**Hand-over note: weaving mill visit, cotton sheeting**

The mill is replacing shuttle looms and wants a high-speed air-jet loom for plain-weave cotton with up to four weft yarns. We would build about 400 a year.

**What it must do**
- Run at 650 picks a minute or more, three shifts a day.
- Weave cloth from 1.45 to 1.7 m wide on a reed space of 1,900 mm. The mill's own fitters change the width.
- Hold a total warp tension of 3.5 kN and a beat-up force of 2.5 kN.
- Cover 12 to 100 picks per cm. The weaver changes this without tools.
- Stop by itself when a warp end or a weft breaks.
- Let one fitter take out a heald frame without disturbing the others.

**What it must fit**
- The mill's sizing machine takes warp beams with 800 mm flanges, a 178 mm barrel and 2,249 mm over the ends.
- Floor bay 5.0 x 2.2 m. Height is at most 1.9 m, so that weavers see across the shed. The cloth line lies 0.8 to 1.05 m above the floor.
- At most 3.5 t without warp, because the shed is on an upper floor.
- 380 V three-phase with at most 8 kW connected, and shop air at 6 bar through G1/2.

**Surroundings**
Cotton lint everywhere and damp, warm air. Oil on the cloth means rejected cloth. Drives need fixed guards, but the weaver must reach the reed and healds to mend ends. There must be an emergency stop at each side.

**Money and works**
Works cost should stay near 24,000 euros. We are loom builders. We have no press shop for stampings, and all large pieces queue for one portal mill.

The designer's answer:

## What the speed and the cloth ask for

I gear for 771 picks a minute, which leaves room above 650. One pick then lasts 60 / 771 = 78 ms. If the weft flies for 160° of the turn, it has 35 ms. For the widest cloth it must cover about 1.93 m from the main nozzle to the catch cord, a mean of 55 m/s. The flight window is an estimate, to be tested.

I size for 4 kN of warp tension, 3 kN at beat-up and 750 N of warp on each of four heald frames.

The 800 flanges set the beam's axis at 450, which leaves 50 to the floor. The warp line lies at 920.

## Where the main choices fall

| Question | Taken | Rejected, and why |
|---|---|---|
| Side frames | Cored iron boxes, 120 thick | Solid plates: 1.56 x 0.86 x 0.12 m x 7,200 = 1,160 kg each, two thirds of the 3.5 t for the pair |
| Sley drive | A crank in each frame | Conjugate cams give the weft a longer dwell, but need ground cams and rollers at both ends |
| Shed | Plain-weave cams at the side, links below | A dobby buys patterns nobody asked for; overhead levers block the view and can drip oil on cloth |
| Weft channel | Profiled reed with relay nozzles | Separate guide blades must pierce the warp along its whole width at every pick; here only the nozzles do |
| Pick density | Servo take-up | Change wheels need tools |

The frames stand 2,300 apart, joined by four welded box tubes. Their open pockets become oil baths for the cranks and take-up gears, so oil stays outside the cloth.

## Beating up 13 times a second

A 960 rpm motor drives the main shaft through 180 and 224 pulleys: 960 x 180 / 224 = 771 rpm. A 32 throw, a 95 rod and a 150 rocker swing the sley 24.6°. At the weft line, 185 above the rocking shaft, that moves the reed 79.

The 70 rocking shaft cannot span the loom alone. With 3 kN spread between its end bearings it would bow about 2 mm, ignoring the sley's help. On a rigid seat, a plain middle bearing would cut this to about 0.05 mm, plus its own play of 0.1. The front tube that carries it bends too, by about 0.1 with fixed ends or 0.4 with free ones; it must be stiffened if the reed can't bear that. The bearing's bronze bracket is shimmed to the shaft, because three bearings on one shaft do not line up by themselves.

Four aluminium swords clamp the shaft, carry the extruded sley rail and hold a counterweight below. Each rocker arm is drawn on to a 1:10 taper. The taper carries the reversing torque; the key only sets the angle.

## Opening the shed in 14 mm per frame

The camshaft turns at half speed. Each frame has a conjugate cam pair, so it is driven both ways. The longest stroke is about 90, with a harmonic of 48.5 rad/s between dwells: 0.045 x 48.5² = 106 m/s².

Everything for one frame must repeat at a 14 pitch. The pull rods are 12 x 34 and 1,200 between pins. They buckle at π² x 210,000 x 4,896 / 1,200² = 7.0 kN, against an estimated push of 2.5 kN. A rod of 6 plate would buckle at 0.9 kN. Forked ends put the pins in double shear. Riveted heads only 0.5 high leave 1 between neighbours.

Each frame stands on two flat lugs in clamped riders. Two screws free it, and it lifts out upward.

## Carrying the weft across

Four drum feeders measure the yarns. Four fixed tandem nozzles and four main nozzles on the sley launch them. Twenty-four relay nozzles at 80 pitch keep the air moving, two to each of twelve valves. Relay and main air have separate tanks and regulators. One optical feeler confirms arrival; a second, farther out, sees a broken pick. Drop wires on six contact bars detect broken warp ends.

The right temple, cutter and leno unit move along rows of holes that serve cloths from 1,310 to 1,880.

## Holding tension at both ends

At the beam, 4 kN x 0.40 m = 1,600 N m at full flange radius. The servo, 80:1 worm box and 20:140 gears are rated for 1,650 N m.

At the 160 take-up roll, the cloth needs 4 kN x 0.08 m = 320 N m and the slipping winder about 53 N m. With temples and press rolls I estimate 490 N m, against 530 N m rated. Load cells at the back rest correct the let-off.

## Making 400 a year without a press shop

| Pieces | Material | Process and what it asks |
|---|---|---|
| Frames, holders, most brackets, cam box | Cast iron | Sand cast; draft, and raised pads so that only seats are machined |
| Connecting rods, rocker arms | Ductile iron GJS-600 | Sand cast, bored |
| Crankshafts | 42CrMo4 | Forged, turned, pin hardened, ground |
| Cams | 16MnCr5 | Milled, case-hardened |
| Cam levers, bell cranks, rods | S355 | Laser-cut plate, then milled or reamed |
| Swords, beam flanges | Aluminium A356 | Sand cast |
| Sley rail, staves, warp rest | Aluminium 6061 and 6063 | Extruded, sawn, drilled |
| Leno carriers, idlers, bobbins | Acetal | Turned; gears hobbed; run dry beside yarn |
| Sheet covers, guards, cabinet | DC01 | Laser-cut, bent, welded, powder-coated |
| Cam hood | ABS | Thermoformed |

The cost aim decides the plain-weave cams and the laser-cut links, which need no forging dies. Smaller castings go to ordinary mills and lathes, which leaves the portal mill for frames, the cam base, tubes and other long pieces.

I buy the motor, servos, worm boxes, feeders, valves, reed, healds, drop wires, contact bars, bearings, belts and switchgear.

## Putting it together

1. Join the left frame, tubes, rocking shaft with sley, take-up roll and leno shaft; close with the right frame.
2. Shim the middle bearing. Press in the cranks with their bearings' inner rings backed, then fit seals, covers and main shaft.
3. Add take-up, let-off, brake and the leno belt.
4. Bolt on the cam box and fit its belt. Fit the links, riveted on the bench but for one pin a frame, and clamp in the heald frames. Then mount the motor and its V-belts.
5. Add air tanks, reed, nozzles, temples, leno units, back rest and beam, then the stop motion.
6. Mount the bench-wired cabinet and wire the loom; guards, desks and aprons go on last.

## Against the brief

| Target | Verdict |
|---|---|
| 650 picks/min, three shifts | Geared for 771; bearing and cam life to be worked out, endurance to be tested |
| Cloth 1.45 to 1.7 m, reed space 1,900 | The settings reach 1,310 to 1,880; open until the mill agrees to a reed for each width |
| Warp tension 3.5 kN | Let-off needs 1,400 of 1,650 N m, take-up an estimated 450 of 530; to be tested in cloth |
| Beat-up 2.5 kN | Sized for 3 kN, but for the front tube's bending; to be tested |
| 12 to 100 picks/cm without tools | Met: the take-up servo turns at about 410 to 49 rpm |
| Stops on broken ends and wefts | Sensors fitted; reliability to be tested |
| Heald frame out alone | Met when no warp is in the loom: two clamp screws |
| Mill's beam | Met: 800, 178 and 2,249 |
| 5.0 x 2.2 m, 1.9 m high | Met: 4,415 x 1,920 x 1,660 |
| Cloth line 0.8 to 1.05 m | Met: 920 |
| 3.5 t | Met by estimate: 3.0 t |
| 8 kW, 380 V, 6 bar, G1/2 | Met: about 7 kW; regulators set 4 and 5 bar |
| Up to four weft yarns | Met: four feeders, each with its own tandem and main nozzle |
| No oil on the cloth | The frames' baths are sealed; the cam box has only a splash lid round its levers, but stands outside the frame under a hood; the greased middle bearing under the warp still needs seals; to be tested |
| Guards, open reed, two stops | Missed: the beam and leno gears have no guard, and both sets must get fixed ones before release. At the beam, the guard has to close the 61 between gear and frame round the let-off pinion, and still let the beam roll in from behind. At the leno gears, it has to close round a shaft that runs right through, follow the right unit to each cloth width, and leave bobbins, threads and sensor free. Both shapes are still to be worked out, and the model doesn't have them. The other drive guards, the open reed and both stops are fitted; safety assessment to be done |
| Lint and damp, warm air | Not shown: the cabinet has a door seal and filters, but its heat and the rust protection of bare steel are to be worked out, and lint tested |
| One portal mill | Open: its yearly hours for 800 frames, 1,600 tubes, 400 cam bases and the other long pieces have to be added up |
| 24,000 euros | Not costed; needs quotes and works hours before release |

These weak spots stay open:
- The take-up worm box has only about 8% in hand at 4 kN, and the let-off about 3% with a full beam. Confirm their ratings at these low speeds, or take larger boxes.
- The cam tracks are 6.5 wide and highly stressed, an estimated 1,350 MPa of contact pressure, so hardening and oil matter. If three-shift life allows less, they need gearing nearer 650, or wider tracks and with them a frame pitch above 14.
- The relay hoses lean on the front tube at beat-up and need their braid. They must be led clear.
- The reed has a gap for the right cutter, so a new cloth width needs a reed with its gap moved. The mill has yet to be asked.

design.py (build123d, millimetres) builds the pieces and their assembly, and ends with product, the parts list, where each made piece names the folder of its shop programs. Its other words: bodies: what moves as one, the first standing still; joins: how the copies of a body hold; joints: a tree, each at 0 in the pose drawn; stops: copies that meet at the end of a range; loops: pins that close a linkage; couples: gears, screws, belts and cables; followers: pushed along until they touch; springs: their two ends; cables: drawn only; order: each copy with the way it comes from, and how far; show: about six seconds of the product at work; stands: false if it is held, hung or bolted down; mounted: what a wall, door or bench holds; yearly: how many are made in a year; spec: the ratings, loads, sizes and flows of such a product; drives: what moves each axis; tools: tool points with their payload; harnesses: wires and cables with their ends, holds and runs, cut to length; fills: oil, gas, sand, potting or vacuum in a vessel, not drawn. Part 1 of 11:

FILE: design.py
"""Air-jet loom: 190 cm reed space, four colours, four heald frames on a positive cam box."""

import cmath
import math

from build123d import *


# x runs along the weft from the middle, y from the frames' front to the warp beam. Shaft places are (y, z).
SIDES = (-1, 1)
REED_SPACE = 1900
WARP_LINE = 920

# Side frames; "out" is measured outward from their inner faces
INNER = 1150
FRAME_T, FRAME_L, FRAME_H = 120, 1560, 860
FRAME_WALL, BATH_WALL, FRAME_PAD, FRAME_STOCK, FRAME_TAPS = 18, 24, 3, 4, 32
OUTER = INNER + FRAME_T
GEAR_ROOM = [(40, 520, 40), (255, 520, 40), (255, 833, 40), (40, 833, 40)]
CRANK_ROOM = [(308, 465, 30), (470, 465, 30), (545, 580, 30), (545, 792, 30), (308, 792, 30)]
CORED_ROOMS = [(20, 270, 25, 470), (288, 607, 25, 302), (625, 960, 25, 400), (625, 960, 418, 830), (978, 1540, 25, 400), (978, 1540, 418, 830)]
CORE_WINDOWS = [(y0 + 70, y1 - 70, z0 + 100, z1 - 90) for y0, y1, z0, z1 in CORED_ROOMS]
FRONT_WINDOWS = [(38, 82, 45, 150), (38, 82, 250, 420)]  # anchor pocket and core hole
ROD_WINDOW, FRAME_RECESS = (525, 605, 320, 500), (293, 505, 322, 428)
ANCHORS, ANCHOR_D, LEVELLERS, SOLE_T = (70, 1480), 18, (145, 1415), 25
GEAR_COVER_HOLES = [(43, 523), (260, 534), (267, 740), (252, 830), (43, 830), (28, 740)]
CRANK_COVER_HOLES = [(308, 465), (498, 486), (557, 660), (545, 792), (308, 792), (296, 690)]
COVER_T, COVER_BOSS, COVER_PARTING, GEAR_COVER_RIM = 16, 32, 6, 11
COVER_RIM, COVER_DOWELS, GEAR_DOWELS, GASKET_T = 24, [(296, 630), (557, 740)], [(28, 600), (267, 780)], 0.5
CRANK_DRAIN, CRANK_GLASS, OIL_FILLER = (400, 478), (488, 535), 350
GEAR_PLUGS, GEAR_GLASS, PLUG_D = [(150, 533), (150, 812)], (85, 595), 20  # drain and filler; M20 x 1.5
LIFTING_HOLES = [(75, 510), (60, 1060)]  # M20 for eye bolts
DOWEL_D, DOWEL_L, DOWEL_DEPTH, DIAMOND_LAND = 10, 24, 15, 2  # of a cover's two pins the second is a diamond pin
YARN_EYES, YARN_EYE_H = [(50, 1235), (50, 300)], 18
SENSOR_BOX, SENSOR_BOX_SIZE, SENSOR_BOX_FOOT, SENSOR_BOX_EARS = (102, 1122), (30, 82, 22), 4, 48  # on top of each frame
SENSOR_PORTS, SENSOR_TRUNK, SENSOR_PORT_OUT, SENSOR_PORT_Z = range(-33, 34, 22), 22, 21, 13
SENSOR_BOX_SCREWS = [(SENSOR_BOX[0], SENSOR_BOX[1] + s * SENSOR_BOX_EARS) for s in SIDES]
FEELER_BOX, VALVE_HOLE, FRAME_EARTH = (245, 450), (410, 175), (1355, 409)  # right frame: inside, through its inner wall, outside
FEELER_BOX_SCREWS = [(FEELER_BOX[0] + s * SENSOR_BOX_EARS, FEELER_BOX[1]) for s in SIDES]
HOSE_POST = (106, 545)  # on top of the left frame

# Fits and castings
SEAT, SLIP = 0.015, 0.02  # k6 under a bearing's inner ring, g6 under a keyed hub
KEY_PLAY = 0.05  # D10 keyways in hubs
THINNING, WASTE_THINNING = 0.05, 0.16  # modules off each tooth for backlash; more where both wheels are acetal and grow when warm
PIVOT_BORE = 8.1  # runs on a shoulder screw of 8
HOUSING = {6206: 61.98, 6207: 71.98, 6208: 79.98, 6210: 89.98}  # M7, where no circlip holds the outer ring
SEAL_SEATS = {27: (27.5, 40), 50: (54, 72)}  # by shaft: its way through the wall, the seat of its DIN 3760 seal
LEAD_ANGLE, NOZZLE_LEAD, SPIGOT_LEAD = 20, 1, 2.5  # lead-ins for O-rings: angle and lengths
SPOT_FACE = {5: 10, 8: 20, 10: 25, 12: 26, 16: 33}
RELIEFS = {6: (4.4, 2), 10: (7.8, 3), 12: (9.4, 3.5), 16: (13, 4), 20: (16.4, 5)}  # by thread: diameter, width
DRAFT, STOCK = 1.5, 3  # degrees on cast walls, and what a casting has to spare on faces that are machined
UNIT_EAR_T = 6  # the ears by which bought units are bolted on
SET_SCREWS = {"pulley": 60, "wheel": 20, "timing": 29, "brake": 66, "bevel": -75, "clutch": 37, "leno": -14}  # along each hub
SET_SCREW_SINK = (12, 38)  # in a timing pulley's rim: diameter, and radius of its floor

# Cross tubes
END_PLATE_T, DUCT_D = 20, 50
TUBE_END = INNER - END_PLATE_T
LOWER_TUBE, UPPER_TUBE, TUBE_WALL = (120, 80), (80, 160), 10
LOWER_TUBES = [(460, 85), (710, 85)]
FRONT_TUBE, REAR_TUBE = (287, 730), (840, 640)
LOWER_TOP, FRONT_TOP, FRONT_UNDER, FRONT_BACK, REAR_TOP = 125, 810, 650, 327, 720
LOWER_BOLTS, UPPER_BOLTS = (82, 28), (25, 103)
LOWER_DOWELS, UPPER_DOWELS = [(s * LOWER_BOLTS[0], 0) for s in SIDES], [(0, s * UPPER_BOLTS[1]) for s in SIDES]

# Beat-up, a four-link drive in each side frame
MAIN, ROCK = (400, 560), (400, 735)
JOURNAL_D, ROCK_D, CRANK_PIN_D, WRIST_D = 50, 70, 45, 25
THROW, CONROD_L, ROCKER_L, CRANK_FILLET = 32, 95, 150, 1.5
CRANK_ANGLE = -30
CRANK_PLANE, CRANK_IN, CRANK_OUT = 72, -85, 370
BRAKE_AT, TIMING_AT, TIMING_KEY, PULLEY_AT = FRAME_T + COVER_BOSS, 234, 28, 300
CRANK_KEYS = (CRANK_IN + 30, BRAKE_AT + 57, TIMING_AT + TIMING_KEY, PULLEY_AT + 35)
MAIN_KEYS, ROCKER_KEYS = ([s * (INNER + out) for s in SIDES] for out in (CRANK_IN - 30, CRANK_PLANE))
HOLDER_SPIGOT, HOLDER_T, HOLDER_BOLTS, BRAKE_BOLTS = 110, 14, (46, 46), (60, 60)  # spigot and bolt circle as on a worm box 090
HOLDER_SEAL, HOLDER_BEARING, HOLDER_SHOULDER, SPIGOT_RING = -12, -3, 17, 7
CRANK_WEB, WEB_FACES, ROD_HALF, ROD_EAR = [(0, THROW, 32), (0, -10, 50)], (22, 42), 21.7, 22
SHELL_D, SMALL_END_D, SMALL_END_HALF, ROCKER_HALF, ROCKER_HUB = 49, 28, 10, 21, 28
ROCK_END, END_WASHER, ROCKER_WASHER = CRANK_PLANE + ROCKER_HUB, (64, 6), (68, 10)
ROCKER_TAPER, ROCKER_DRAW = (49.6, 0.1), 2  # at the hub's mouth, 1 in 10; the shaft ends this far inside the hub
SWORD_HALF, SWORD_BOLTS, SWORD_GRIP, SWORD_SPOT, SWORD_SLIT, SWORD_EAR_T = 30, [(-15, -45), (15, -45)], 36, 28, 6, 12
SWORDS = (-800, -320, 320, 800)
WEIGHT_R, WEIGHT_ANGLE, WEIGHT_D = 95, 12, 50
MIDDLE_SEAT, MIDDLE_SHIM, MIDDLE_HOLES = FRONT_BACK - 1, 3, 12  # the wide holes let the bearing find its height
MIDDLE_BOLTS, MIDDLE_HALF, MIDDLE_DEPTHS = 48, 25, (MIDDLE_SEAT + MIDDLE_SHIM - ROCK[0], 46)
COUPLING_D, COUPLING_HALF, COUPLING_GAP, COUPLING_SEAT = 100, 60, 1, 16
COUPLING_SCREWS, ROD_SCREWS = (30, 36), [(0, -32), (0, 32)]

# Sley, measured from the rocking shaft with the reed upright
RAIL_HALF, RAIL_UNDER, RAIL_TOP, REED_FOOT, REED_TOP = 1130, 100, 132, 114, 266
WEFT_LINE, CHANNEL = -6, WARP_LINE - ROCK[1]  # the middle of the reed's air channel
RAIL_FACE, RAIL_BACK, RAIL_SLANT, RAIL_SCREWS = (-30, 116), 26, 15, -12
SWORD_EARS, WEDGE_LINE, WEDGE_HOLE = 40, 10, 7  # ISO 273 coarse, for a row of screws 2 m long
WEDGE_SCREWS = range(-910, 1071, 180)
DENT_PITCH = 10  # dents, healds, drop wires and warp ends are drawn in bundles
RELAYS = range(-920, 921, 80)
RELAY_VALVES = range(-880, 881, 160)
RELAY_SCREW, RELAY_OUT, RELAY_SLIT, SLOT_BLOCK_T, SLOT_SEAT = 11, 8, 1, 16, 12
NUT_BARS, NUT_BAR_HOLES = 2, 10  # the nozzles near the right edge slide on nuts of their own
RELAY_TUBE, RELAY_LEVELS = (4, 0.5), (-28, 60.5, 63.5, 66.5)  # diameter and wall; foot, jet, flat and tip
RELAY_AIM = Rot(0, 0, 9) * Rot(0, 82, 0)  # the jet points downstream and into the reed's channel
FEELERS, CATCH_CORD, REED_END = (650, 960), 835, 1110  # every pick must reach the first feeler, and only a broken one the second
CUTTERS, CUTTER_CAM_SCREW, CUTTER_GAP = (-963, 724), -14, (715, 735)  # the right one parts the waste selvedge in a gap of the reed
CUTTER_RAMP = (14.5, 22)
MAIN_NOZZLES, TANDEM_NOZZLES = (-1100, WEFT_LINE, CHANNEL), (-1330, 450)
NOZZLE_SPREAD, NOZZLE_TILT, NOZZLE_FEET, NOZZLE_FOOT_T, TANDEM_T = 10.5, 3.6, [(s * 23, RAIL_SCREWS - WEFT_LINE) for s in SIDES], 8, 8
NOZZLE_D, NOZZLE_SEAL, NOZZLE_BACK, NOZZLE_THREAD, NOZZLE_PORT, NOZZLE_TUBE = 16, 10.4, -32, (-29, -22), -16, (10, 122)
TANDEM_BOLTS, TANDEM_Z = [(-1185, 415), (-1245, 415)], FRAME_H + TANDEM_T + CHANNEL - RAIL_TOP

# Main drive: IEC 132S six-pole motor, SPA belts, 960 x 180 / 224 = 771 picks a minute
MOTOR, MOTOR_SHOULDER, MOTOR_AXIS = (956, 700), 1530, 132
MOTOR_SHAFT_D, MOTOR_KEY, MOTOR_FOOT_T = 38, -45, 16
MOTOR_FEET = [(x, y) for x in (89, 229) for y in (-108, 108)]  # IEC 132S feet
MOTOR_PULLEY_D, MAIN_PULLEY_D, GROOVES, GROOVE_HALF = 180, 224, (10, 25, 40), 6.45
MOTOR_BRACKET_BOLTS, MOTOR_SLOTS = [(y, z) for y in (-87, 97) for z in (-65, -200)], (72, 112)  # 15 forward to fit the belts, 25 back to tension them
MOTOR_FLANGE, MOTOR_FLANGE_T, MOTOR_BOLT_SEATS = (132, 232), 24, (56, -36)
TIMING_TEETH, TIMING_PITCH = 40, 8  # HTD 8M
TIMING_FACE, TIMING_FLANGE = (0, 58), (86, 112, 2.5)  # flange: bore, rim, thickness
PULLEY_HUB, PULLEY_RIM = 70, 50
HANDWHEEL_D, HANDWHEEL_LEVELS = 220, (58, PULLEY_HUB, 145)  # back, floor and lip of its cup
TIMING_R = (TIMING_TEETH * TIMING_PITCH / math.pi - 1.37) / 2
BELT_EDGES, BELT_BACK = (4, 54), 2.6
IDLERS, IDLER_TURNS = {-1: (614, 682), 1: (363, 295)}, {-1: -53, 1: 0}  # on the backs of the leno belt and the cam belt, at half throw
IDLER_D, IDLER_HUB, IDLER_FACES, IDLER_THROW = 60, 30, (1, 57), 7
IDLER_POST = (TIMING_AT + IDLER_FACES[0] - FRAME_T, 41, 20, 10)  # length, across the flats, stud, screw

# Heald frames
HEALD_FIRST, HEALD_PITCH, HEALD_COUNT = 540, 14, 4
HEALDS = [HEALD_FIRST + HEALD_PITCH * k for k in range(HEALD_COUNT)]
HEALD_MID = sum(HEALDS) / HEALD_COUNT
PACK_FRONT, PACK_BACK = HEALDS[0] - HEALD_PITCH / 2, HEALDS[-1] + HEALD_PITCH / 2
STAVE_HALF, STAVE_H, STAVE_T, STAY_W = 1013, 155, 9, 32
HEALD_EYE, HEALD_HALF = 895, 158  # the closed shed lies below the fell, so the relay jets rise through the lower sheet
HEALD_EYES = [HEALD_EYE - 2.5 * k for k in range(HEALD_COUNT)]  # in line with the fell
HEALD_L, HEALD_BAR, HEALD_HOOKS, HOOK_LIP = 302, 143, range(-1000, 1001, 200), 2
HEALD_EDGE = HEALD_HALF + STAVE_H
STAVE_HOLES, STAVE_HOLE_PITCH = 40, 45.5
STAVE_CELLS, STAVE_WALL, STAY_SCREW, STAY_TENON, TENON_PLAY = [(8, 50), (52, 88), (100, 137)], 2, 94, 16, 0.2
GUIDE_BLOCKS, DAMPER_H = (-555, 0, 555), 14
LUG_SCREWS, LUG_FOOT, LUG_DROP, LUG_L = 32, 9, 42, 70
COMB_FACE, COMB_BACK, COMB_SEAT, GUIDE_SCREWS = 1037, 1060, 4.5, 35
GUIDES = [(-1, 1150), (1, 1055), (-1, 700), (1, 700)]
POST_BOLTS, POST_FOOT = [(62, 590), (92, 590)], (48, 16)

# Cam box and under-motion; places are (x, z)
CAM_AXIS, LEVER_PIVOT = (1950, 200), (1950, 350)
ROLLER_ARM, ROLLER_ANGLE, ROLLER_D, LEVER_SWING, CAM_DWELL = 85, 43, 80, 9, 30
BELL_CRANKS, BELL_UP, BELL_UP_ANGLE, BELL_LIFT, BELL_DOWN = [(760, 160), (-460, 160)], 120, 103, 150, 95
LIFT_X = BELL_CRANKS[0][0] - BELL_LIFT
LIFT_ROD_L = HEALD_EYE - HEALD_EDGE - LUG_DROP - BELL_CRANKS[0][1]
TIE_ROD_L, PULL_ROD_L = 2 * LIFT_X, 1200
LEVER_ANGLE, LEVER_RADII, LEVER_TIP = 103.7, range(177, 229, 17), 245  # the riders' places: rear frames lift further
LINK_PIN_D, EYE_D, EYE_R, PIVOT_D, BUSH_D, RIVET_HEAD, RIVET_FIT = 20, 23, 17, 30, 36, 0.5, 0.03
LINK_T, ROD_T, FORK, PIVOT_BOLTS = 6, 12, (6.4, 40), (85, 118)  # a rod's fork: gap, depth
LINK_FACES, ROD_WIDTHS = (-LINK_T / 2, LINK_T / 2), {PULL_ROD_L: 2 * EYE_R, TIE_ROD_L: 22, LIFT_ROD_L: 16}
TONGUE, RIDER_BODY, RIDER_T = (26, 66), (20, 77), 13  # from a rider's pin
LUG_X = LIFT_X + sum(TONGUE) / 2
ROLLER_PIN_D, ROLLER_GAP, LEVER_HALF, LEVER_BOSS, FORK_CUTTER = 12, 6.8, 10, (24, 22), (125, 29, 60)  # the cutter: diameter, distance and angle from the roller
CAM_HUB, CAM_TRACK = 90, (0, 6.5)
CAM_BASE_H, CAM_BOX = 98, (1828, 2072, 335, 620, 295)
CAM_BOX_BOLTS = [(x, y) for x in (1806, 2094) for y in (495, 571)]
CAM_FOOT, CAM_INPUT_PAD, BASE_DRAINS = (130, 18), 470, [(s * 70, y) for s in SIDES for y in (410, 670)]
TOWER_FRONT, TOWER_TOP, CAM_ROOM = 513, 395, (-110, 110, PACK_FRONT - 5, PACK_BACK + 5)
CAM_DRAIN, CAM_GLASS, CAM_FILLER = (80, -80), (-80, -45), (70, 385)
GEAR_LID_T, GEAR_LID_SCREWS = 6, [(s * x, y) for x, y in ((95, 342), (117, 495)) for s in SIDES]
LEVER_LID_T, LEVER_LID_SCREWS = 3, [(s * 95, y) for y in (520.5, 606) for s in SIDES]
BEVEL_MODULE, BEVEL_TEETH, BEVEL_FACE = 4, (18, 36), 22
SNOUT_END, SNOUT_BEARING, SNOUT_BOLTS, SNOUT_SPIGOT, SNOUT_FLANGE, SNOUT_CORE = 1445, 1455, (39, 39), 90, 14, 54
BEVEL_SEAT, BEVEL_NOSE, BEVEL_RECESS, BEVEL_HUB, PINION_NOSE = -108, 30, 108, 95, 54
CAM_KEYS, CAM_KEY_L = (BEVEL_HUB - 30, HEALD_MID - MAIN[0]), 70  # the cams' key has its round ends outside the pack
CAP_SCREW_R, BASE_ANCHORS, BASE_DECK = 45, [(-120, 745), (110, 745)], (CAM_BASE_H - 17, CAM_BASE_H - 3)
BASE_ARM, BASE_ARM_UNDER, BASE_LEVELLERS = 585, 54, [(143, 420), (143, 680)]
BASE_BOLTS, BASE_TAPS = [(BASE_ARM, z) for z in (36, 72)], 38
HOOD_FRONT, HOOD_BACK, HUMP_FRONT, HUMP_BACK, HOOD_WALL = 268, 835, 488, 805, 4
HOOD_SLOT, HOOD_ARCH = (-320, 62, PACK_FRONT - 2, PACK_BACK + 36, 6), (MAIN[0] - 45, MAIN[0] + 45, 0, CAM_AXIS[1] + 45, 40)
HOOD_POSTS, HOOD_SEAT, HOOD_SHOULDER = [(1742, 470), (1742, 770)], 322, 400
HOOD_WASHER = 1.6

# Take-up
TAKE_UP, TAKE_UP_D, PRESS_D, ROLL_HALF = (150, 728), 160, 100, 1012
PRESS_ANGLES = (184.5, 103)
PRESS_PIVOT, PRESS_TAILS, SPRING_POST = (35, 805), [(36, 632), (212, 821.5)], (212, 645)
PRESS_LEVERS, PRESS_LEVER_T, PRESS_HALF = (1020, 1033), 12, 985
PRESS_WALL, PRESS_PLUG, PRESS_BEARING, AXLE_TAP = 6, (79, 25), (-7, 8), 26  # a plug: diameter, length
STUD_CLIP, STUD_COLLAR = PRESS_LEVERS[0] - 0.2 - INNER, PRESS_LEVERS[1] + PRESS_LEVER_T + 0.7 - INNER
SPRING_PLANE, SPRING_NECK = 43, (-80, -56)
TAKE_UP_MODULE, TAKE_UP_TEETH, TAKE_UP_FACES = 3, (16, 64), [(40, 74), (42, 72)]
TAKE_UP_PINION = (TAKE_UP[0], TAKE_UP[1] - TAKE_UP_MODULE * sum(TAKE_UP_TEETH) / 2)
COVERING_T, TAKE_UP_WALL, JOURNAL_PLUG = 5, 10, (132, ROLL_HALF - 36, ROLL_HALF - 6)
GEAR_END, SPROCKET_AT, SPROCKET_END = 80, 135, 180
JOURNAL_KEY, END_TAP, CLUTCH_KEY, SPROCKET_FACES = 23, 32, SPROCKET_AT + 18, (2, 9.2)
CHAIN_PITCH, CHAIN_HALF, SPROCKET_TEETH = 12.7, 5.9, (30, 17)  # 08B
CHAIN_SHOE, SHOE_D, SHOE_T, SHOE_BOLT = (219, 495), 60, 30, [(0, -10)]
WASTE_MODULE, WASTE_TEETH, WASTE_FACES = 2, (40, 80), (108, 138)  # the wheel's pitch circle runs at the cloth's speed
WASTE_STUD, WASTE_SHAFT_D, WASTE_SEAT, WASTE_POST, WASTE_POST_L = 22, 36, 30, BATH_WALL - 2, 260
WASTE_PINION = (TAKE_UP[0], TAKE_UP[1] - WASTE_MODULE * sum(WASTE_TEETH) / 2)
WASTE_NIP = (INNER + SPROCKET_END + sum(WASTE_FACES) / 2, TAKE_UP[0], TAKE_UP[1] - WASTE_MODULE * WASTE_TEETH[1] / 2)
CLOTH_ROLL, CLOTH_ROLL_D, CLOTH_ROLL_HALF, BATCH_D = (150, 307), 96, 1060, 114
CLOTH_ROLL_WALL, CLOTH_PLUG, CLOTH_JOURNAL, CRADLE_HALF, CLOTH_CAP_EARS = 5, (87, 40), 35, 15, 14
CLOTH_EDGES, FELL = (-950, 630), 396
CLOTH_CRADLE, CLOTH_CRADLE_T, CLOTH_CRADLE_BOLTS, CLOTH_CAP_BOLTS = -70, 12, [(-50, -78), (50, -78)], 35
TEMPLE_BAR, BAR_STANDS, BAR_SCREW, BAR_SINK, BAR_NOSE = (231, 290, 880), (-1080, -400, 400, 1080), 274, 11, 6
TEMPLES, TEMPLE_LINE, TEMPLE_BOLTS, TEMPLE_BOLT_LINE = (-1040, 787), 368, (245, 275), 25
TEMPLE_FOOT, TEMPLE_PLATE, TEMPLE_LUGS = 16, 28, (-298, -99)
TEMPLE_ROLL, RING_D, RINGS, RING_PITCH = (352, 926), 24, 18, 11
TROUGH_AT, TROUGH_HALF, TROUGH_RIDGES, RIDGE_R, TROUGH_FLANGE, TROUGH_SCREWS = 200, 110, 16, 2, 12, (75, 890)
TROUGHS = [x - s * TROUGH_AT for s, x in zip(SIDES, TEMPLES)]
WIDTH_HOLES, TROUGH_HOLES, LENO_HOLES = range(437, 1063, 25), range(237, 963, 25), range(483, 1114, 30)
CUTTER_BEVEL = (1, 10, 45)  # height of the edge, width of the bevel, where it begins
CUTTER_PIVOT, CUTTER_SCREWS, BLADE_HALF, BLADE_SPRING_T = (335, 918), [(-12, y) for y in TEMPLE_BOLTS], 3, 2
CUTTER_SPRING, SPRING_SEATS = (0, -30), (-29, -3)  # its axis in (x, z) and its ends in y, from the pivot

# Worm boxes 063 and 090: centre distance, half height, side face, bore, screw, spigot, screw circle; servos: flange, circle, spigot, shaft, its length, body, screw
SMALL_WORM, LARGE_WORM, WORM_RATIO, WORM_SPIGOT_L = (63, 72, 53, 25, 8, 80, 95), (90, 103, 67, 35, 10, 110, 130), 80, 3
WORM_KEY, WORM_TAPS, WORM_BOLTS = 188, 8, 4
SMALL_SERVO, LARGE_SERVO = (80, 90, 70, 19, 35, 190, 6), (130, 145, 110, 22, 55, 170, 8)

# Let-off
BEAM, BEAM_L, BARREL_D, BARREL_HALF, FLANGE_D, WARP_D = (1400, 450), 2249, 178, 1040, 800, 740
BEAM_MODULE, BEAM_TEETH, LET_OFF_ANGLE = 4, (20, 140), 216
BEAM_BEARING, BEAM_CAP_AT, BEAM_CAP_RELIEF, BEAM_GEAR_BOLTS = -48, -43, 0.3, (46, 46)
BEAM_CRADLE_BOLTS, BEAM_CAP_BOLTS = [(y, z) for y in (-112, 112) for z in (-66, -112)], 76
BEAM_SHELF, BEAM_CAP_EARS, BEAM_SEAT, CRADLE_FLANGE = -45.5, 20, (BEAM_BEARING - 10, BEAM_BEARING + 20.5), 20
BARREL_WALL, BEAM_PLUG, BEAM_SPIGOT, BEAM_PINS = 15, (150, 70), 100, BARREL_HALF - 40
BEAM_GEAR_WEB, BEAM_GEAR_RIM, LET_OFF_FACES, FLANGE_HUB = 18, 34, (-96, -58), 75
BARREL_PITCH, BARREL_THREADS, RING_NUT, RING_NOTCH = 4, (-940, 350), (230, 15), 16  # the threads run from here to the barrel's ends
BACK_RESTS, BACK_REST_D, BACK_REST_HALF = [(1400, 922), (1590, 920)], 112, 1100
BACK_REST_WALL, BACK_REST_PLUG, BACK_FRAME_FOOT = 10, (94, 36), 17
BACK_FRAME_BOLTS = [(out, y) for out in (20, 100) for y in (1290, 1510)]
EASING_ARM_X, EASING_ROD_X, EASING_PIN, EASING_THROW = 1122, 1103, (1400, 788), 2.5
STRAP_L, STRAP_HALF, LOAD_CELL_L, CELL_FLANGE, EASING_HALF, EASING_PIN_THREAD = 85, 10, 95, 8.5, 10, 18
STOP_MOTION, STOP_PLATE = 955, (1054, 1070, 1004, 1078)
WARP_REST, WARP_REST_SIZE, WARP_REST_SINK = (30, 875), (20, 59), (15, 10)  # its screws (out, y), its section, their counterbores
CONTACT_BARS, CONTACT_Z, WIRE_PLAY = range(-100, 101, 40), 1048, 0.3
CONTACT_BAR, BAR_PLUG, PLUG_PIN_D = (4, 25, 0.8, 0.5), (96, 30, 14), 2.5  # a bar: width, height, wall, lining
STOP_STAND_BOLTS, STOP_STAND_T, STOP_PLATE_SCREWS, STOP_LAMP = [(60, -30), (60, 30)], 16, 35, -80
INSERT = (8, 12)  # threaded inserts M6: hole, length
SEARCH_PIVOT, SEARCH_KNEE, SEARCH_L, SEARCH_SLOPE, SEARCH_BAR = (1062, 800, 1055), (0, 56), 258, 31, (10, 25)  # the bar: diameter, radius of its bend
SEARCH_CRANK, SEARCH_ROD_D, SEARCH_HUB_T = (-15, -8), 5, 11.5
SEARCH_ROD = (SEARCH_PIVOT[0] + SEARCH_CRANK[0], SEARCH_PIVOT[2] + SEARCH_CRANK[1] - CONTACT_Z)
LENO_SHAFT, LENO_MODULE, LENO_TEETH = (704, 788), 2, (40, 80)
LENO_SHAFT_D, LENO_END_D, LENO_SHOULDER, LENO_KEYWAY, LENO_BOSS = 50, 35, 1091, (400, 1060), 96
LENO = (LENO_SHAFT[0], LENO_SHAFT[1] + LENO_MODULE * sum(LENO_TEETH) / 2)
LENOS, LENO_BOLTS, LENO_FACE, LENO_FACE_END, LENO_FOOT = [(-1, -1003), (1, 703)], (50, 80), 19, 86, 16
LENO_SENSOR, SENSOR_NUT, SENSOR_L, SENSOR_LUG = (-21, 82), 24, 46, (90, 110, -14, 14)  # its face in (x, y) behind the carrier; the lug in (y, z)
CARRIER_T, LENO_PINION_FACES, PLANET_FACES, PLANET_L, SUN_BORE = 16, (-1, 15), (-6.1, -0.1), 40, 14
LENO_HUB, LENO_PHASES = (72, -25), (-99, -54)  # the left leno crosses 18 degrees of the crank before the healds, the right one 72 after
BOBBIN_FACES, BOBBIN_BORE, TENSIONER_T, TENSIONER_SEAT, LENO_EYE = (-36, -15), 14, 0.3, 12.6, (-48, 29)
TENSIONER_GROOVE = (BOBBIN_FACES[0] - 0.1, BOBBIN_FACES[0] + 1.4)
TENSIONER_FLAT, TENSIONER_TAIL = 5.5, (21, 28)
LENO_WIRE, LENO_COIL, LENO_TANG, LENO_ARM, LENO_BEND = 0.7, (10, 2385, 0.8), (-8, 6.5), (24, 25), 1  # coil: radius, degrees, pitch; tang's tip (x, z); arm: leg, thread bar
LENO_PRELOAD, TANG_HOLE = 200, 1  # degrees that the arm would swing on if it were free
SUN_TEETH, IDLER_TEETH, PLANET_TEETH = 40, 24, 20  # module 1; each bobbin turns backward once a turn of its carrier
IDLER_R, BOBBIN_R = (SUN_TEETH + IDLER_TEETH) / 2, (SUN_TEETH + PLANET_TEETH) / 2 + IDLER_TEETH
LENO_KEYS, PINION_KEYS = [-INNER - TIMING_AT - TIMING_KEY] + [s * (LENO_SHOULDER + 30) for s in SIDES], [x - s * 5 for s, x in LENOS]

# Air
TANK, TANK_WALL, RELAY_TANK_L, MAIN_TANK_L, TANK_END_T = 60, 5, 2000, 460, 25  # the relay tank's drain hangs beside the widest cloth roll
G_QUARTER, G_HALF = (13.16, 1.337), (20.96, 1.814)  # pipe threads: diameter, pitch
RELAY_TANK = (277, FRONT_UNDER - TANK / 2)
MAIN_TANK, MAIN_VALVES, AIR_UNIT = (1100, 790), range(-150, 151, 100), (1450, 700)
AIR_UNIT_BOLTS, AIR_UNIT_HALF, AIR_OUTLETS, FITTING_L = [(-60, 0), (60, 0)], 48, [(26, 0), (56, 0)], 20

# Weft feeders: place along the bar, yaw
FEEDERS, FEEDER_ROWS, FEEDER_FOOT = [(236, -2), (550, -23)], (1050, 812), (-190, -66)
FEEDER_BAR, FEEDER_BAR_DROP, FEEDER_POST, FEEDER_ARM_Z = -2106, 95, (-2066, 368), 150
FEEDER_SWIVEL = -32
ARM, ARM_WALL, ARM_PLATE_T, ARM_BOLTS = 60, 5, 15, (50, 50)
POST_TUBE, BAR_D = (40, 4), 30  # the tube: diameter, wall
POST_MIDDLE, POST_HALF, BAR_HALF = 550, 438, 210

# Blue covers and cream guards
SHEET = 2
COVER_IN, COVER_OUT, LEG_OUT, LEG_BACK = 1130, 1565, 1360, 210
COVER_FOOT, COVER_SEAM, DESK_BACK = 72, 732, 235
RIPPLES, RIPPLE_TOP, RIPPLE_PITCH = 5, 635, 90
LEG_TOP = RIPPLE_TOP - 2 * RIPPLE_PITCH
DESK_NOSE, DESK_SLOPE, DESK_L = (-152, 808), 33, 330
DESK_SCREWS = [(30, 262), (90, 262)]
DESK_LOCK = (-70, 800)
BUTTONS = {"stop": [(-1160, 230), (1176, 272)], "red": [(1237, 272)], "green": [(-1160, 280), (1176, 192)], "inch": [(1237, 192)]}  # x, way up the desk
TOUCH_PANEL, TOUCH_SCREWS = (-1365, 192), (115, 70)
APRON_POSTS, UPPER_POSTS, LOWER_POSTS = [(120, 130), (35, 330)], [(350, 828), (725, 840)], [(270, 516), (255, 260), (750, 450)]
POST_FLATS, POST_STUDS, POST_TAPS = 17, {10: 16, 20: 36}, {6: 16, 10: 22}  # lengths by thread
LEFT_POSTS, HAND_HOLE = [UPPER_POSTS[0], (750, 410)], HANDWHEEL_D + 6  # no finger passes the handwheel's rim
GUARD_TOP, GUARD_BACK, LOW_GUARD, WASTE_SLOT = 890, 800, (1686, 215, 195, 642), (1482, 672)
REAR_GUARD_BOLTS, REAR_GUARD_FOOT, REAR_GUARD_STEP = [(782, 345), (782, 490)], (766, 310, 535), 1345  # the foot: front, low, high
ROD_GUARD_FRONT, ROD_GUARD_END, ROD_GUARD_SCREW = 528, 2022, (-12, 507)
ROD_CHEEKS = (ROD_GUARD_FRONT, GUARD_BACK - SHEET)
ROD_GUARD_SCREWS = [(y + ROD_GUARD_SCREW[0], ROD_GUARD_SCREW[1]) for y in ROD_CHEEKS]
GRIPS, GRIP = [(674, 742), (395, 480)], (84, 34)

# Cabinet and cone stand
CABINET = (1381, 1703, 1150, 1650, 450, 1250)
DOOR_T, DOOR_GAP, DOOR_HINGES, DOOR_LOCK, DOOR_SWING = 20, 3, (600, 1080), (1195, 640), 120
DOOR_LIP, DOOR_COLLAR, DOOR_SEAL, END_T = 22, 17, (12, 6), 3  # the collar squeezes the seal by a third
LOCK_GRIP = DOOR_T + DOOR_GAP + SHEET
CABINET_ARMS, CABINET_BOLTS = (1230, 1480), (1440, 1640)
SWITCH_WELL, WELL_DEPTH, MAIN_SWITCH, PILOT_LAMPS = (1485, 1158, 152), 25, (1460, 1120), [(1528, 1130), (1528, 1102)]
VENT, CABINET_PLUG, CABINET_GLAND = (1632, 1172), (1632, 829), (1471, 865)
VENT_CUT, AIR_INTAKE, FLOOR_EARTH, DOOR_EARTH = 92, (1560, 560), (1660, 1570), (1590, 700)
DOOR_SWITCH, SWITCH_SCREWS = (1682, 1310), [(0, s * 34) for s in SIDES]
PEDESTAL, PEDESTAL_H = (1460, 1566, 1230, 1460), 60
PEDESTAL_FEET, PEDESTAL_TOP = [(1513, 1255), (1513, 1435)], [(1513, 1285), (1513, 1405)]
STAND = (1430, 1345, CABINET[5] + PEDESTAL_H)
CONES = [(x, y) for x in (-150, 0, 150) for y in (-95, 95)] + [(-75, 0), (75, 0)]
STAND_POSTS, STAND_H, EYE_PLATE_Z, HOOPS = 185, 335, 285, (-255, -20, 215)
CONE_PLATE_T, PEG_STUD = 6, 12
CONE_PEG, STAND_POST = (14, 120), (10, STAND_H - CONE_PLATE_T)
HOOP_PATH, HOOP_BAR, HOOP_RAIL_D = [(-202, -108), (-202, 0), (202, 0), (202, -108)], (9, 100), 5
TENSIONER, CORD_START, DISC_BRAKES = (-178, -48), (-214, -86, -30), [(-150, -45), (0, -45), (150, -45)]
BIN, BIN_H = (1538, 58), 362

# In the cabinet: (width, height, depth) and places on the mounting plate
PANEL_STUDS, PANEL_GAP, DIN_RAILS, DIN_SCREWS = (185, 345), 15, (-3, -318), 170
PLATE_UNITS = {"Inverter": ((130, 200, 160), [(105, 235)]), "Servo drive": ((70, 170, 170), [(-30, 230), (-110, 230)])}
BOARD, BOARD_AT, BOARD_GAP = (300, 120, 1.6), (0, -173), 12
BOARD_SCREWS = [(x, s * 54) for x in (-144, -48, 48, 144) for s in SIDES]
BOARD_PLUGS = {"valves 1": (-96, -48), "valves 2": (0, -48), "brake": (60, -48), "lamps": (95, -48), "supply": (124, -48), "switches": (-96, 48), "load cells": (-22, 48), "encoder": (28, 48), "drives": (68, 48)}
WIRE_DUCTS, UPRIGHT_DUCTS, DUCT, DUCT_SLOT, DUCT_SLOTS = (87, -93, -253), [(s * 193, -83) for s in SIDES], (25, 40), 16, range(-170, 171, 20)
# Terminals by group, from the front: how many, how wide
TERMINALS = {"mains": (4, 8), "earths": (3, 6), "feeders": (2, 6), "feeder bus": (3, 6), "fuses": (5, 8), "resistor": (1, 6), "0 V": (3, 8), "frame bond": (1, 6),
             "feelers": (5, 4), "left box": (5, 4), "encoder": (5, 4), "right desk": (8, 4), "left desk": (13, 4), "door switch": (4, 4), "bonds": (2, 6)}
TERMINAL_WALL, TERMINAL_LEVELS, TERMINAL_FRONT = 1, (12, 27), -10
TERMINAL_ROW = (sum(count * width + TERMINAL_WALL for count, width in TERMINALS.values()) + TERMINAL_WALL, 60, 50)
RAIL_UNITS = {"Breaker": ((54, 85, 75), (-130, 0)), "Contactor": ((55, 85, 95), (-64, 0)), "Power supply": ((85, 125, 125), (25, 0)), "Safety relay": ((23, 100, 115), (110, 0)), "Terminal row": (TERMINAL_ROW, (6, 1))}
# Rows of wire clamps: on top (1) or below (-1), middle, height over the unit's back, pitch, marks
CLAMPS = {
    "Main switch": {"line": (-1, 0, -22, 10, "1 3 5"), "load": (-1, 0, -48, 10, "2 4 6")},
    "Breaker": {"line": (1, 0, 24, 14, "1 3 5"), "load": (-1, 0, 50, 14, "2 4 6")},
    "Contactor": {"line": (-1, -6, 50, 12, "1 3 5"), "tap": (-1, -6, 68, 12, "1 3 5"), "load": (1, -6, 14, 12, "2 4 6"), "second load": (1, -6, 30, 12, "2 4 6"),
                  "48 V in": (1, 18, 14, 12, "7"), "48 V out": (-1, 18, 14, 12, "8"), "coil": (-1, -6, 28, 8, "A1 A2 21 22")},
    "Power supply": {"line": (-1, -18, 68, 9, "L1 L2 L3"), "earth": (1, -35, 14, 8, "PE"), "48 V": (1, -15, 14, 8, "plus minus"), "24 V": (1, 25, 28, 8, "plus minus")},
    "Safety relay": {"supply": (1, 0, 22, 10, "A1 A2"), "loops": (1, 0, 32, 5, "S11 S12 S21 S22"), "reset": (-1, 0, 22, 10, "S33 S34"), "outputs": (-1, 0, 32, 5, "13 14 23 24")},
    "Inverter": {"line": (-1, -35, 14, 10, "L1 L2 L3 PE"), "motor": (-1, 25, 145, 10, "U V W PE")},
    "Servo drive": {"line": (-1, 0, 14, 8, "L1 L2 L3 PE"), "link": (-1, -4, 30, 8, "L1 L2 L3"), "motor": (-1, 0, 160, 8, "U V W PE")},
}
BUS_SOCKETS, FEEDBACK_SOCKET = (30, 80), 135
SWITCH_BLOCK, SWITCH_FIXINGS, LAMP_DEPTH, FAN_DEPTH, FAN_TERMINALS = (36, 44, 62), (23, 18), 30, 50, (-25, -39.5)
UNIT_SCREWS = [(x, y + s * (size[1] / 2 + 8)) for size, places in PLATE_UNITS.values() for x, y in places for s in SIDES]
RAIL_FIXINGS, DUCT_FIXINGS = ([(s * DIN_SCREWS, y) for y in rows for s in SIDES] for rows in (DIN_RAILS, WIRE_DUCTS))
DUCT_FIXINGS += [(x, y + s * DIN_SCREWS) for x, y in UPRIGHT_DUCTS for s in SIDES]
ENTRY, ENTRY_CUT = (1540, 1355), (160, 130)
ENTRY_INSERTS = {"valves": (-55, -20, 17.5), "brake": (-55, 2, 6), "frame bond": (-68, 20, 5), "feelers": (-30, 28, 5.5), "left box": (-22, 50, 5.5), "encoder": (-4, 50, 5.5), "right desk": (14, 50, 6.5), "left desk": (34, 50, 8.2),
                 "mains": (0, -50, 12), "feeders": (12, -24, 10.2), "servo encoders": (36, -50, 9.5), "servos": (62, -50, 12), "motor": (64, 40, 13)}  # place and bore

# Sockets and terminals of bought units, each in its unit's frame
M12_SOCKET, M17_SOCKET, SOCKET_DEPTH = 13, 19, 2
BRAKE_SOCKET, ENCODER_SOCKET, FEEDER_SOCKET, PANEL_SOCKET = (21, 0, -84), (23, 0, -65), (-256, 22, -22), (30, -10, -8)
SERVO_POD, SERVO_POD_AT, SERVO_SOCKETS = (48, 28, 28), 52, (-12, 13)
MOTOR_GLAND, MOTOR_TERMINALS, CELL_LEAD, HUB_TERMINAL = (120, 147, -55), 0, (18, -90, 0), (15, 0)
RELAY_OUTLET, MAIN_OUTLET, VALVE_SOCKET, VALVE_EYE = (24, -12, 30), 24, (10, 20, 22), (-12, 26, 9)
DEVICE_PITCH, BUTTON_DEPTH, LUG_T, STUD_FLANGE = 8, 40, 0.8, 2
BUTTON_CONTACTS, STOP_CONTACTS = dict(zip("12", [(-4, 0), (4, 0)])), {"11": (-4, -4), "12": (4, -4), "21": (-4, 4), "22": (4, 4)}

# Tie mounts by face: place, the way the cables run, their bundle's diameter. P power, S signals, V valves and brake, L leads, A air, E earth
TIE_MOUNT, TIE_TUNNEL, TIE_STUD, TIE_TAP, NUT_H = (14, 16, 9), (8, 3.5, 6), 5, 10, 5.2
TANK_TIE, SPARE_TIES, DESK_TIES = 20, (480, 630), 232  # the spare holes in the warp rest serve a narrower cloth
VALVE_LANE, SIGNAL_LANE, POWER_LANE = 108, 72, 36  # heights along the frames' feet
DESK_RISER = [(250, SIGNAL_LANE, "y"), (60, 200, "z"), (60, 430, "z")]
LEAD_TIES = [(960, 790, "z", 4.3), (SENSOR_BOX[1] + SENSOR_PORTS[0], 790, "z", 4.3), (SENSOR_BOX[1] + SENSOR_PORTS[-1], 790, "z", 5.3)]
TIES = {
    "right outside": {"V2": (1020, 250, "y", 20), "S2": (1020, 205, "y", 17), "P2": (1020, 160, "y", 16), "V3": (870, VALVE_LANE, "y", 9), "S3": (870, SIGNAL_LANE, "y", 16), "P3": (870, POWER_LANE, "y", 16),
                      "V4": (910, 250, "y", 18), "V5": (650, 200, "y", 18), "V6": (465, 280, "z", 5.6), "S4": (650, 150, "y", 6.3), "S5": (440, SIGNAL_LANE, "y", 6.3),
                      **{f"S{k}": (*tie, 6.3) for k, tie in enumerate(DESK_RISER, 6)}, "P13": (1520, 170, "z", 11.4)},
    "right inside": {"V7": (325, 270, "z", 16), "V8": (325, 460, "z", 15), **{f"L{k}": tie for k, tie in enumerate(LEAD_TIES, 4)}},
    "left outside": {"V10": (850, VALVE_LANE, "y", 9), "S9": (860, SIGNAL_LANE, "y", 10.6), "P4": (870, POWER_LANE, "y", 6.9), "V11": (905, 240, "z", 9), "S10": (937, 240, "z", 10.6), "P5": (969, 240, "z", 6.9),
                     "V12": (905, 430, "z", 9), "S11": (937, 430, "z", 5.3), "V13": (905, 620, "z", 9), "S12": (990, 620, "z", 5.3),
                     "S13": (550, SIGNAL_LANE, "y", 13), "P6": (550, POWER_LANE, "y", 16), "S14": (465, 280, "z", 5.3), "P7": (250, POWER_LANE, "y", 6.9),
                     **{f"S{k}": (*tie, bundle) for k, (tie, bundle) in enumerate(zip(DESK_RISER, (13, 7.9, 7.9)), 15)},
                     "A1": (1030, 685, "y", 12), "A2": (1300, 440, "z", 12), "A3": (1200, VALVE_LANE, "y", 12), "A4": (1040, VALVE_LANE, "y", 12), "A5": (660, 190, "y", 12), "A6": (565, 270, "z", 12)},
    "left inside": {"A7": (430, 370, "y", 12), "A8": (230, 470, "z", 12), **{f"L{k}": tie for k, tie in enumerate(LEAD_TIES, 1)}},
    "left top": {"A9": (-1256, 1015, "y", 14.5), "A10": (-1256, 830, "y", 20.5), "A11": (-1256, 700, "y", 20.5)},
    "front arm": {name: (x, CABINET_ARMS[0], "y", bundle) for name, x, bundle in (("V1", 1430, 20), ("S1", 1475, 17), ("P1", 1540, 16), ("P11", 1640, 12.5))},
    "rear arm": {"P12": (1475, CABINET_ARMS[1], "y", 11.4)},
    "feeder arm": {f"P{k}": (x, FEEDER_ARM_Z, "x", 9.8) for k, x in enumerate((-1450, -1700, -1950), 8)},
    "relay tank": {"V9": ((RELAY_TANK_L + TANK_END_T) / 2, TANK_TIE, "x", 15)},
    "main tank": {"V14": (-(MAIN_TANK_L + TANK_END_T) / 2, TANK_TIE, "x", 9)},

    "warp rest": {f"L{k}": (x, WARP_REST[1], "x", 4.3) for k, x in enumerate((-1080, 780, 930, 1080), 7)},
    "stop plate": {"L11": (SEARCH_PIVOT[0], 1080, "y", 9)},
    "rail back": {"L12": (760, 110, "x", 4.8), "L13": (860, 110, "x", 4.8)},
    "rail underside": {"L14": (975, 10, "x", 4.8), "L15": (1055, -12, "x", 9.6)},
    "front tube": {"L16": (1110, 680, "z", 9.6)},
    "plate": {"P14": (UPRIGHT_DUCTS[0][0], 150, "y", 12.4), "S18": (UPRIGHT_DUCTS[1][0], 150, "y", 8), "S19": (UPRIGHT_DUCTS[1][0], 300, "y", 8)},
    "floor": {"S20": (1660, 1430, "y", 4.8), "S21": (1570, 1535, "x", 4.8), "E1": (1560, 1570, "x", 9.3)},
    "front wall": {"P15": (1600, 745, "z", 13.8), "P16": (1600, 640, "z", 13.8), "S22": (1560, 745, "z", 10.6), "S23": (1560, 640, "z", 10.6), "S24": (1500, 1010, "x", 6.4)},
    "rear wall": {"P17": (1570, 740, "z", 12.5), "E2": (1640, 520, "z", 4.8)},
    "left desk": {"S25": (-1310, DESK_TIES, "x", 7.9), "S26": (-1207, DESK_TIES, "x", 4.3)},
    "right desk": {"S27": (1310, DESK_TIES, "x", 6.3), "S28": (1207, DESK_TIES, "x", 4.6)},
    "right boss": {"S29": (28, 725, "z", 6.3)},  # keeps the desk's lead off the chain
}


# ---------------------------------------------------------------- plane geometry

def polar(centre, radius, angle):
    return centre[0] + radius * math.cos(math.radians(angle)), centre[1] + radius * math.sin(math.radians(angle))


def heading(a, b):
    return math.degrees(math.atan2(b[1] - a[1], b[0] - a[0]))


def four(half, centre=(0, 0)):
    return [(centre[0] + a * half[0], centre[1] + b * half[1]) for a in SIDES for b in SIDES]


def about(centre, points):
    return [(centre[0] + u, centre[1] + v) for u, v in points]


def tie_holes(face, origin=(0, 0)):
    return [(u - origin[0], v - origin[1]) for u, v, *_ in TIES[face].values()]


def row_of(count, pitch, middle=0):
    return [middle + pitch * (k - (count - 1) / 2) for k in range(count)]


def terminal_places(group):
    """Where a group's terminals stand along their rail."""
    count, pitch = TERMINALS[group]
    before = sum(number * width + TERMINAL_WALL for number, width in list(TERMINALS.values())[:list(TERMINALS).index(group)])
    return row_of(count, pitch, before + TERMINAL_WALL + (count * pitch - TERMINAL_ROW[0]) / 2)


def ring_of(count, radius, start=0, centre=(0, 0)):
    return [polar(centre, radius, start + 360 * k / count) for k in range(count)]


def arm_angle(pivot, arm, start, reach):
    """An arm's direction when its pin lies at reach from start."""
    span = math.dist(pivot, start)
    return heading(pivot, start) + math.degrees(math.acos((span**2 + arm**2 - reach**2) / (2 * span * arm)))


def bell_turn(radius, swing=0):
    """How far the bell cranks stand from level, with the rider at that radius of the cam lever."""
    return arm_angle(BELL_CRANKS[0], BELL_UP, polar(LEVER_PIVOT, radius, LEVER_ANGLE + swing), PULL_ROD_L) - BELL_UP_ANGLE


def heald_lift(radius, swing):
    """How far a heald frame rises when its cam lever swings."""
    return BELL_LIFT * (math.sin(math.radians(bell_turn(radius))) - math.sin(math.radians(bell_turn(radius, swing))))


def rod_ends(radius):
    """The pins of one frame's pull rod, tie rod, and right and left lift rods."""
    turn = bell_turn(radius)
    lifts, ties = ([polar(at, arm, angle + turn) for at in BELL_CRANKS] for arm, angle in ((BELL_LIFT, 180), (BELL_DOWN, -90)))
    return [(polar(BELL_CRANKS[0], BELL_UP, BELL_UP_ANGLE + turn), polar(LEVER_PIVOT, radius, LEVER_ANGLE)), ties, *[((x, z), (x, z + LIFT_ROD_L)) for x, z in lifts]]


CRANK_PIN = polar(MAIN, THROW, CRANK_ANGLE)
ROCKER_ANGLE = arm_angle(ROCK, ROCKER_L, CRANK_PIN, CONROD_L)
WRIST_PIN = polar(ROCK, ROCKER_L, ROCKER_ANGLE)
SLEY_TILT = ROCKER_ANGLE - arm_angle(ROCK, ROCKER_L, MAIN, CONROD_L + THROW)
SLEY_RANGE = [math.floor(arm_angle(ROCK, ROCKER_L, MAIN, CONROD_L - THROW) - ROCKER_ANGLE), math.ceil(-SLEY_TILT)]
ROCKER_KEY = ROCKER_ANGLE - SLEY_TILT + 90
ROD_ENDS = [rod_ends(radius) for radius in LEVER_RADII]
ROLLERS = [polar(LEVER_PIVOT, ROLLER_ARM, -90 + s * ROLLER_ANGLE) for s in SIDES]
PRESS_ROLLS = [polar(TAKE_UP, (TAKE_UP_D + PRESS_D) / 2, angle) for angle in PRESS_ANGLES]
PRESS_SPRING_L = math.dist(SPRING_POST, PRESS_TAILS[1])
ECCENTRIC = (LENO_SHAFT[0] + EASING_THROW, LENO_SHAFT[1])
EASING_ROD_L = EASING_PIN[0] - ECCENTRIC[0] - STRAP_L - LOAD_CELL_L
SEARCH_PATH = [(0, 10), SEARCH_KNEE, polar(SEARCH_KNEE, SEARCH_L, SEARCH_SLOPE)]
LET_OFF = polar(BEAM, BEAM_MODULE * sum(BEAM_TEETH) / 2, LET_OFF_ANGLE)
DOOR_AXIS = (CABINET[1] + DOOR_GAP / 2, CABINET[3] + 8)
DESK_PATH = [(-62, COVER_SEAM + 1), (*DESK_NOSE, 50), (*polar(DESK_NOSE, DESK_L, DESK_SLOPE), 150), (DESK_BACK, 1002, 20)]
APRON_PATH = [(-62, COVER_SEAM - 2), (-18, 665, 60), *[(-42 if k % 2 else -18, RIPPLE_TOP - k * RIPPLE_PITCH / 2, 40) for k in range(2 * RIPPLES + 1)], (-18, COVER_FOOT)]

# DIN 6885 keys by shaft: width, height, depth in the shaft, depth in the hub, length
KEYS = {25: (8, 7, 4, 3.3, 40), 30: (8, 7, 4, 3.3, 40), 35: (10, 8, 5, 3.3, 50), 38: (10, 8, 5, 3.3, 50), 50: (14, 9, 5.5, 3.8, 40)}
CLIP_GROOVES, CLIP_ROOTS = {20: 1.3, 25: 1.3, 30: 1.6, 40: 1.85, 90: 3.15}, {20: 19, 25: 23.9, 30: 28.6, 40: 37.5}  # widths and diameters, DIN 471 and 472
CLIP_WIDTHS = {20: (2.6, 4), 25: (3, 4.4), 30: (3.5, 5), 40: (4.4, 6)}  # at the back and at the lugs, DIN 471
CLEAR = {3: 3.2, 4: 4.5, 5: 5.5, 6: 6.6, 8: 9, 10: 11, 12: 13.5, 16: 17.5}
BEARINGS = {6204: (20, 47, 14), 6205: (25, 52, 15), 6206: (30, 62, 16), 6207: (35, 72, 17), 6208: (40, 80, 18), 6210: (50, 90, 20)}
WAYS = {"+x": (1, 0, 0), "-x": (-1, 0, 0), "+y": (0, 1, 0), "-y": (0, -1, 0), "+z": (0, 0, 1), "-z": (0, 0, -1)}


# ---------------------------------------------------------------- sketches

def closed(runs):
    """A face bounded by runs of one point (a corner) or three (an arc), joined by straight lines."""
    edges = []
    for run, following in zip(runs, runs[1:] + runs[:1]):
        if len(run) == 3:
            edges.append(Edge.make_three_point_arc(*run))
        if math.dist(run[-1], following[0]) > 1e-6:
            edges.append(Edge.make_line(run[-1], following[0]))
    return Face(Wire(edges))


def outline(points):
    """A polygon through (u, v) or (u, v, corner radius)."""
    spots, runs = [complex(*p[:2]) for p in points], []
    for k, (point, spot) in enumerate(zip(points, spots)):
        run = [spot]
        if len(point) > 2 and point[2]:
            into = (spot - spots[k - 1]) / abs(spot - spots[k - 1])
            turn = cmath.phase((spots[(k + 1) % len(spots)] - spot) / into)
            start = spot - into * point[2] * abs(math.tan(turn / 2))
            centre = start + into * 1j * math.copysign(point[2], turn)
            run = [centre + (start - centre) * cmath.rect(1, turn * part) for part in (0, 0.5, 1)]
        runs.append([(p.real, p.imag) for p in run])
    return closed(runs)


def beside(points, gap, loop=False):
    """The same path, moved gap to its left."""
    spots, moved = [complex(*p[:2]) for p in points], []
    ways = [(b - a) / abs(b - a) for a, b in zip(spots, spots[1:] + spots[:1] * loop)]
    ways = [ways[-1], *ways] if loop else [ways[0], *ways, ways[-1]]
    for point, spot, into, onward in zip(points, spots, ways, ways[1:]):
        spot += gap * 1j * (into + onward) / (1 + (onward / into).real)
        radius = point[2] - gap * math.copysign(1, (onward / into).imag) if len(point) > 2 and point[2] else 0
        moved.append((spot.real, spot.imag, radius))
    return moved


def strip(path, thickness):
    """The section of a bent sheet that lies to the left of path."""
    return outline([*path, *beside(path, thickness)[::-1]])


def rect(u0, u1, v0, v1, radius=0):
    return outline([(u0, v0, radius), (u1, v0, radius), (u1, v1, radius), (u0, v1, radius)])


def window(centre, width, height, radius=0):
    return rect(centre[0] - width / 2, centre[0] + width / 2, centre[1] - height / 2, centre[1] + height / 2, radius)


def discs(diameter, centres=((0, 0),)):
    return Sketch([Face(Wire.make_circle(diameter / 2, Plane((u, v, 0)))) for u, v in centres])


def slits(width, height, centres):
    return Sketch([window(centre, width, height) for centre in centres])


def lacing(wheels, loop):
    """The arcs of a band over wheels (u, v, radius); it passes a wheel of negative radius clockwise."""
    pairs = list(zip(wheels, wheels[1:] + wheels[:1] * loop))
    ways = [heading(a, b) - math.degrees(math.asin((b[2] - a[2]) / math.dist(a[:2], b[:2]))) for a, b in pairs]
    ways, runs = [ways[-1], *ways] if loop else [ways[0], *ways, ways[-1]], []
    for wheel, into, onward in zip(wheels, ways, ways[1:]):
        turn = (onward - into) % math.copysign(360, wheel[2])
        runs.append([polar(wheel, wheel[2], into - 90 + turn * part) for part in ((0, 0.5, 1) if turn else (0,))])
    return runs


def link(*wheels):
    """The outline round circles (u, v, radius), given anticlockwise."""
    return closed(lacing(list(wheels), True))


def web(wheels, thickness):
    """The section of cloth or warp that runs over wheels."""
    near, far = (lacing([(u, v, r + s * thickness / 2) for u, v, r in wheels], False) for s in SIDES)
    return closed(near + [run[::-1] for run in far[::-1]])


def flank(module, teeth, thinning=THINNING):
    """Radius and half angle of a 20 degree involute tooth, from root to tip."""
    pitch = module * teeth / 2
    base, root, tip = pitch * math.cos(math.radians(20)), pitch - 1.25 * module, pitch + module

    def involute(radius):
        angle = math.acos(min(base / radius, 1))
        return math.tan(angle) - angle

    half = (math.pi / 2 - thinning) * module / (2 * pitch) + involute(pitch)
    return [(r, math.degrees(half - involute(r))) for r in ([root] if root < base else []) + [max(root, base), pitch, tip]]
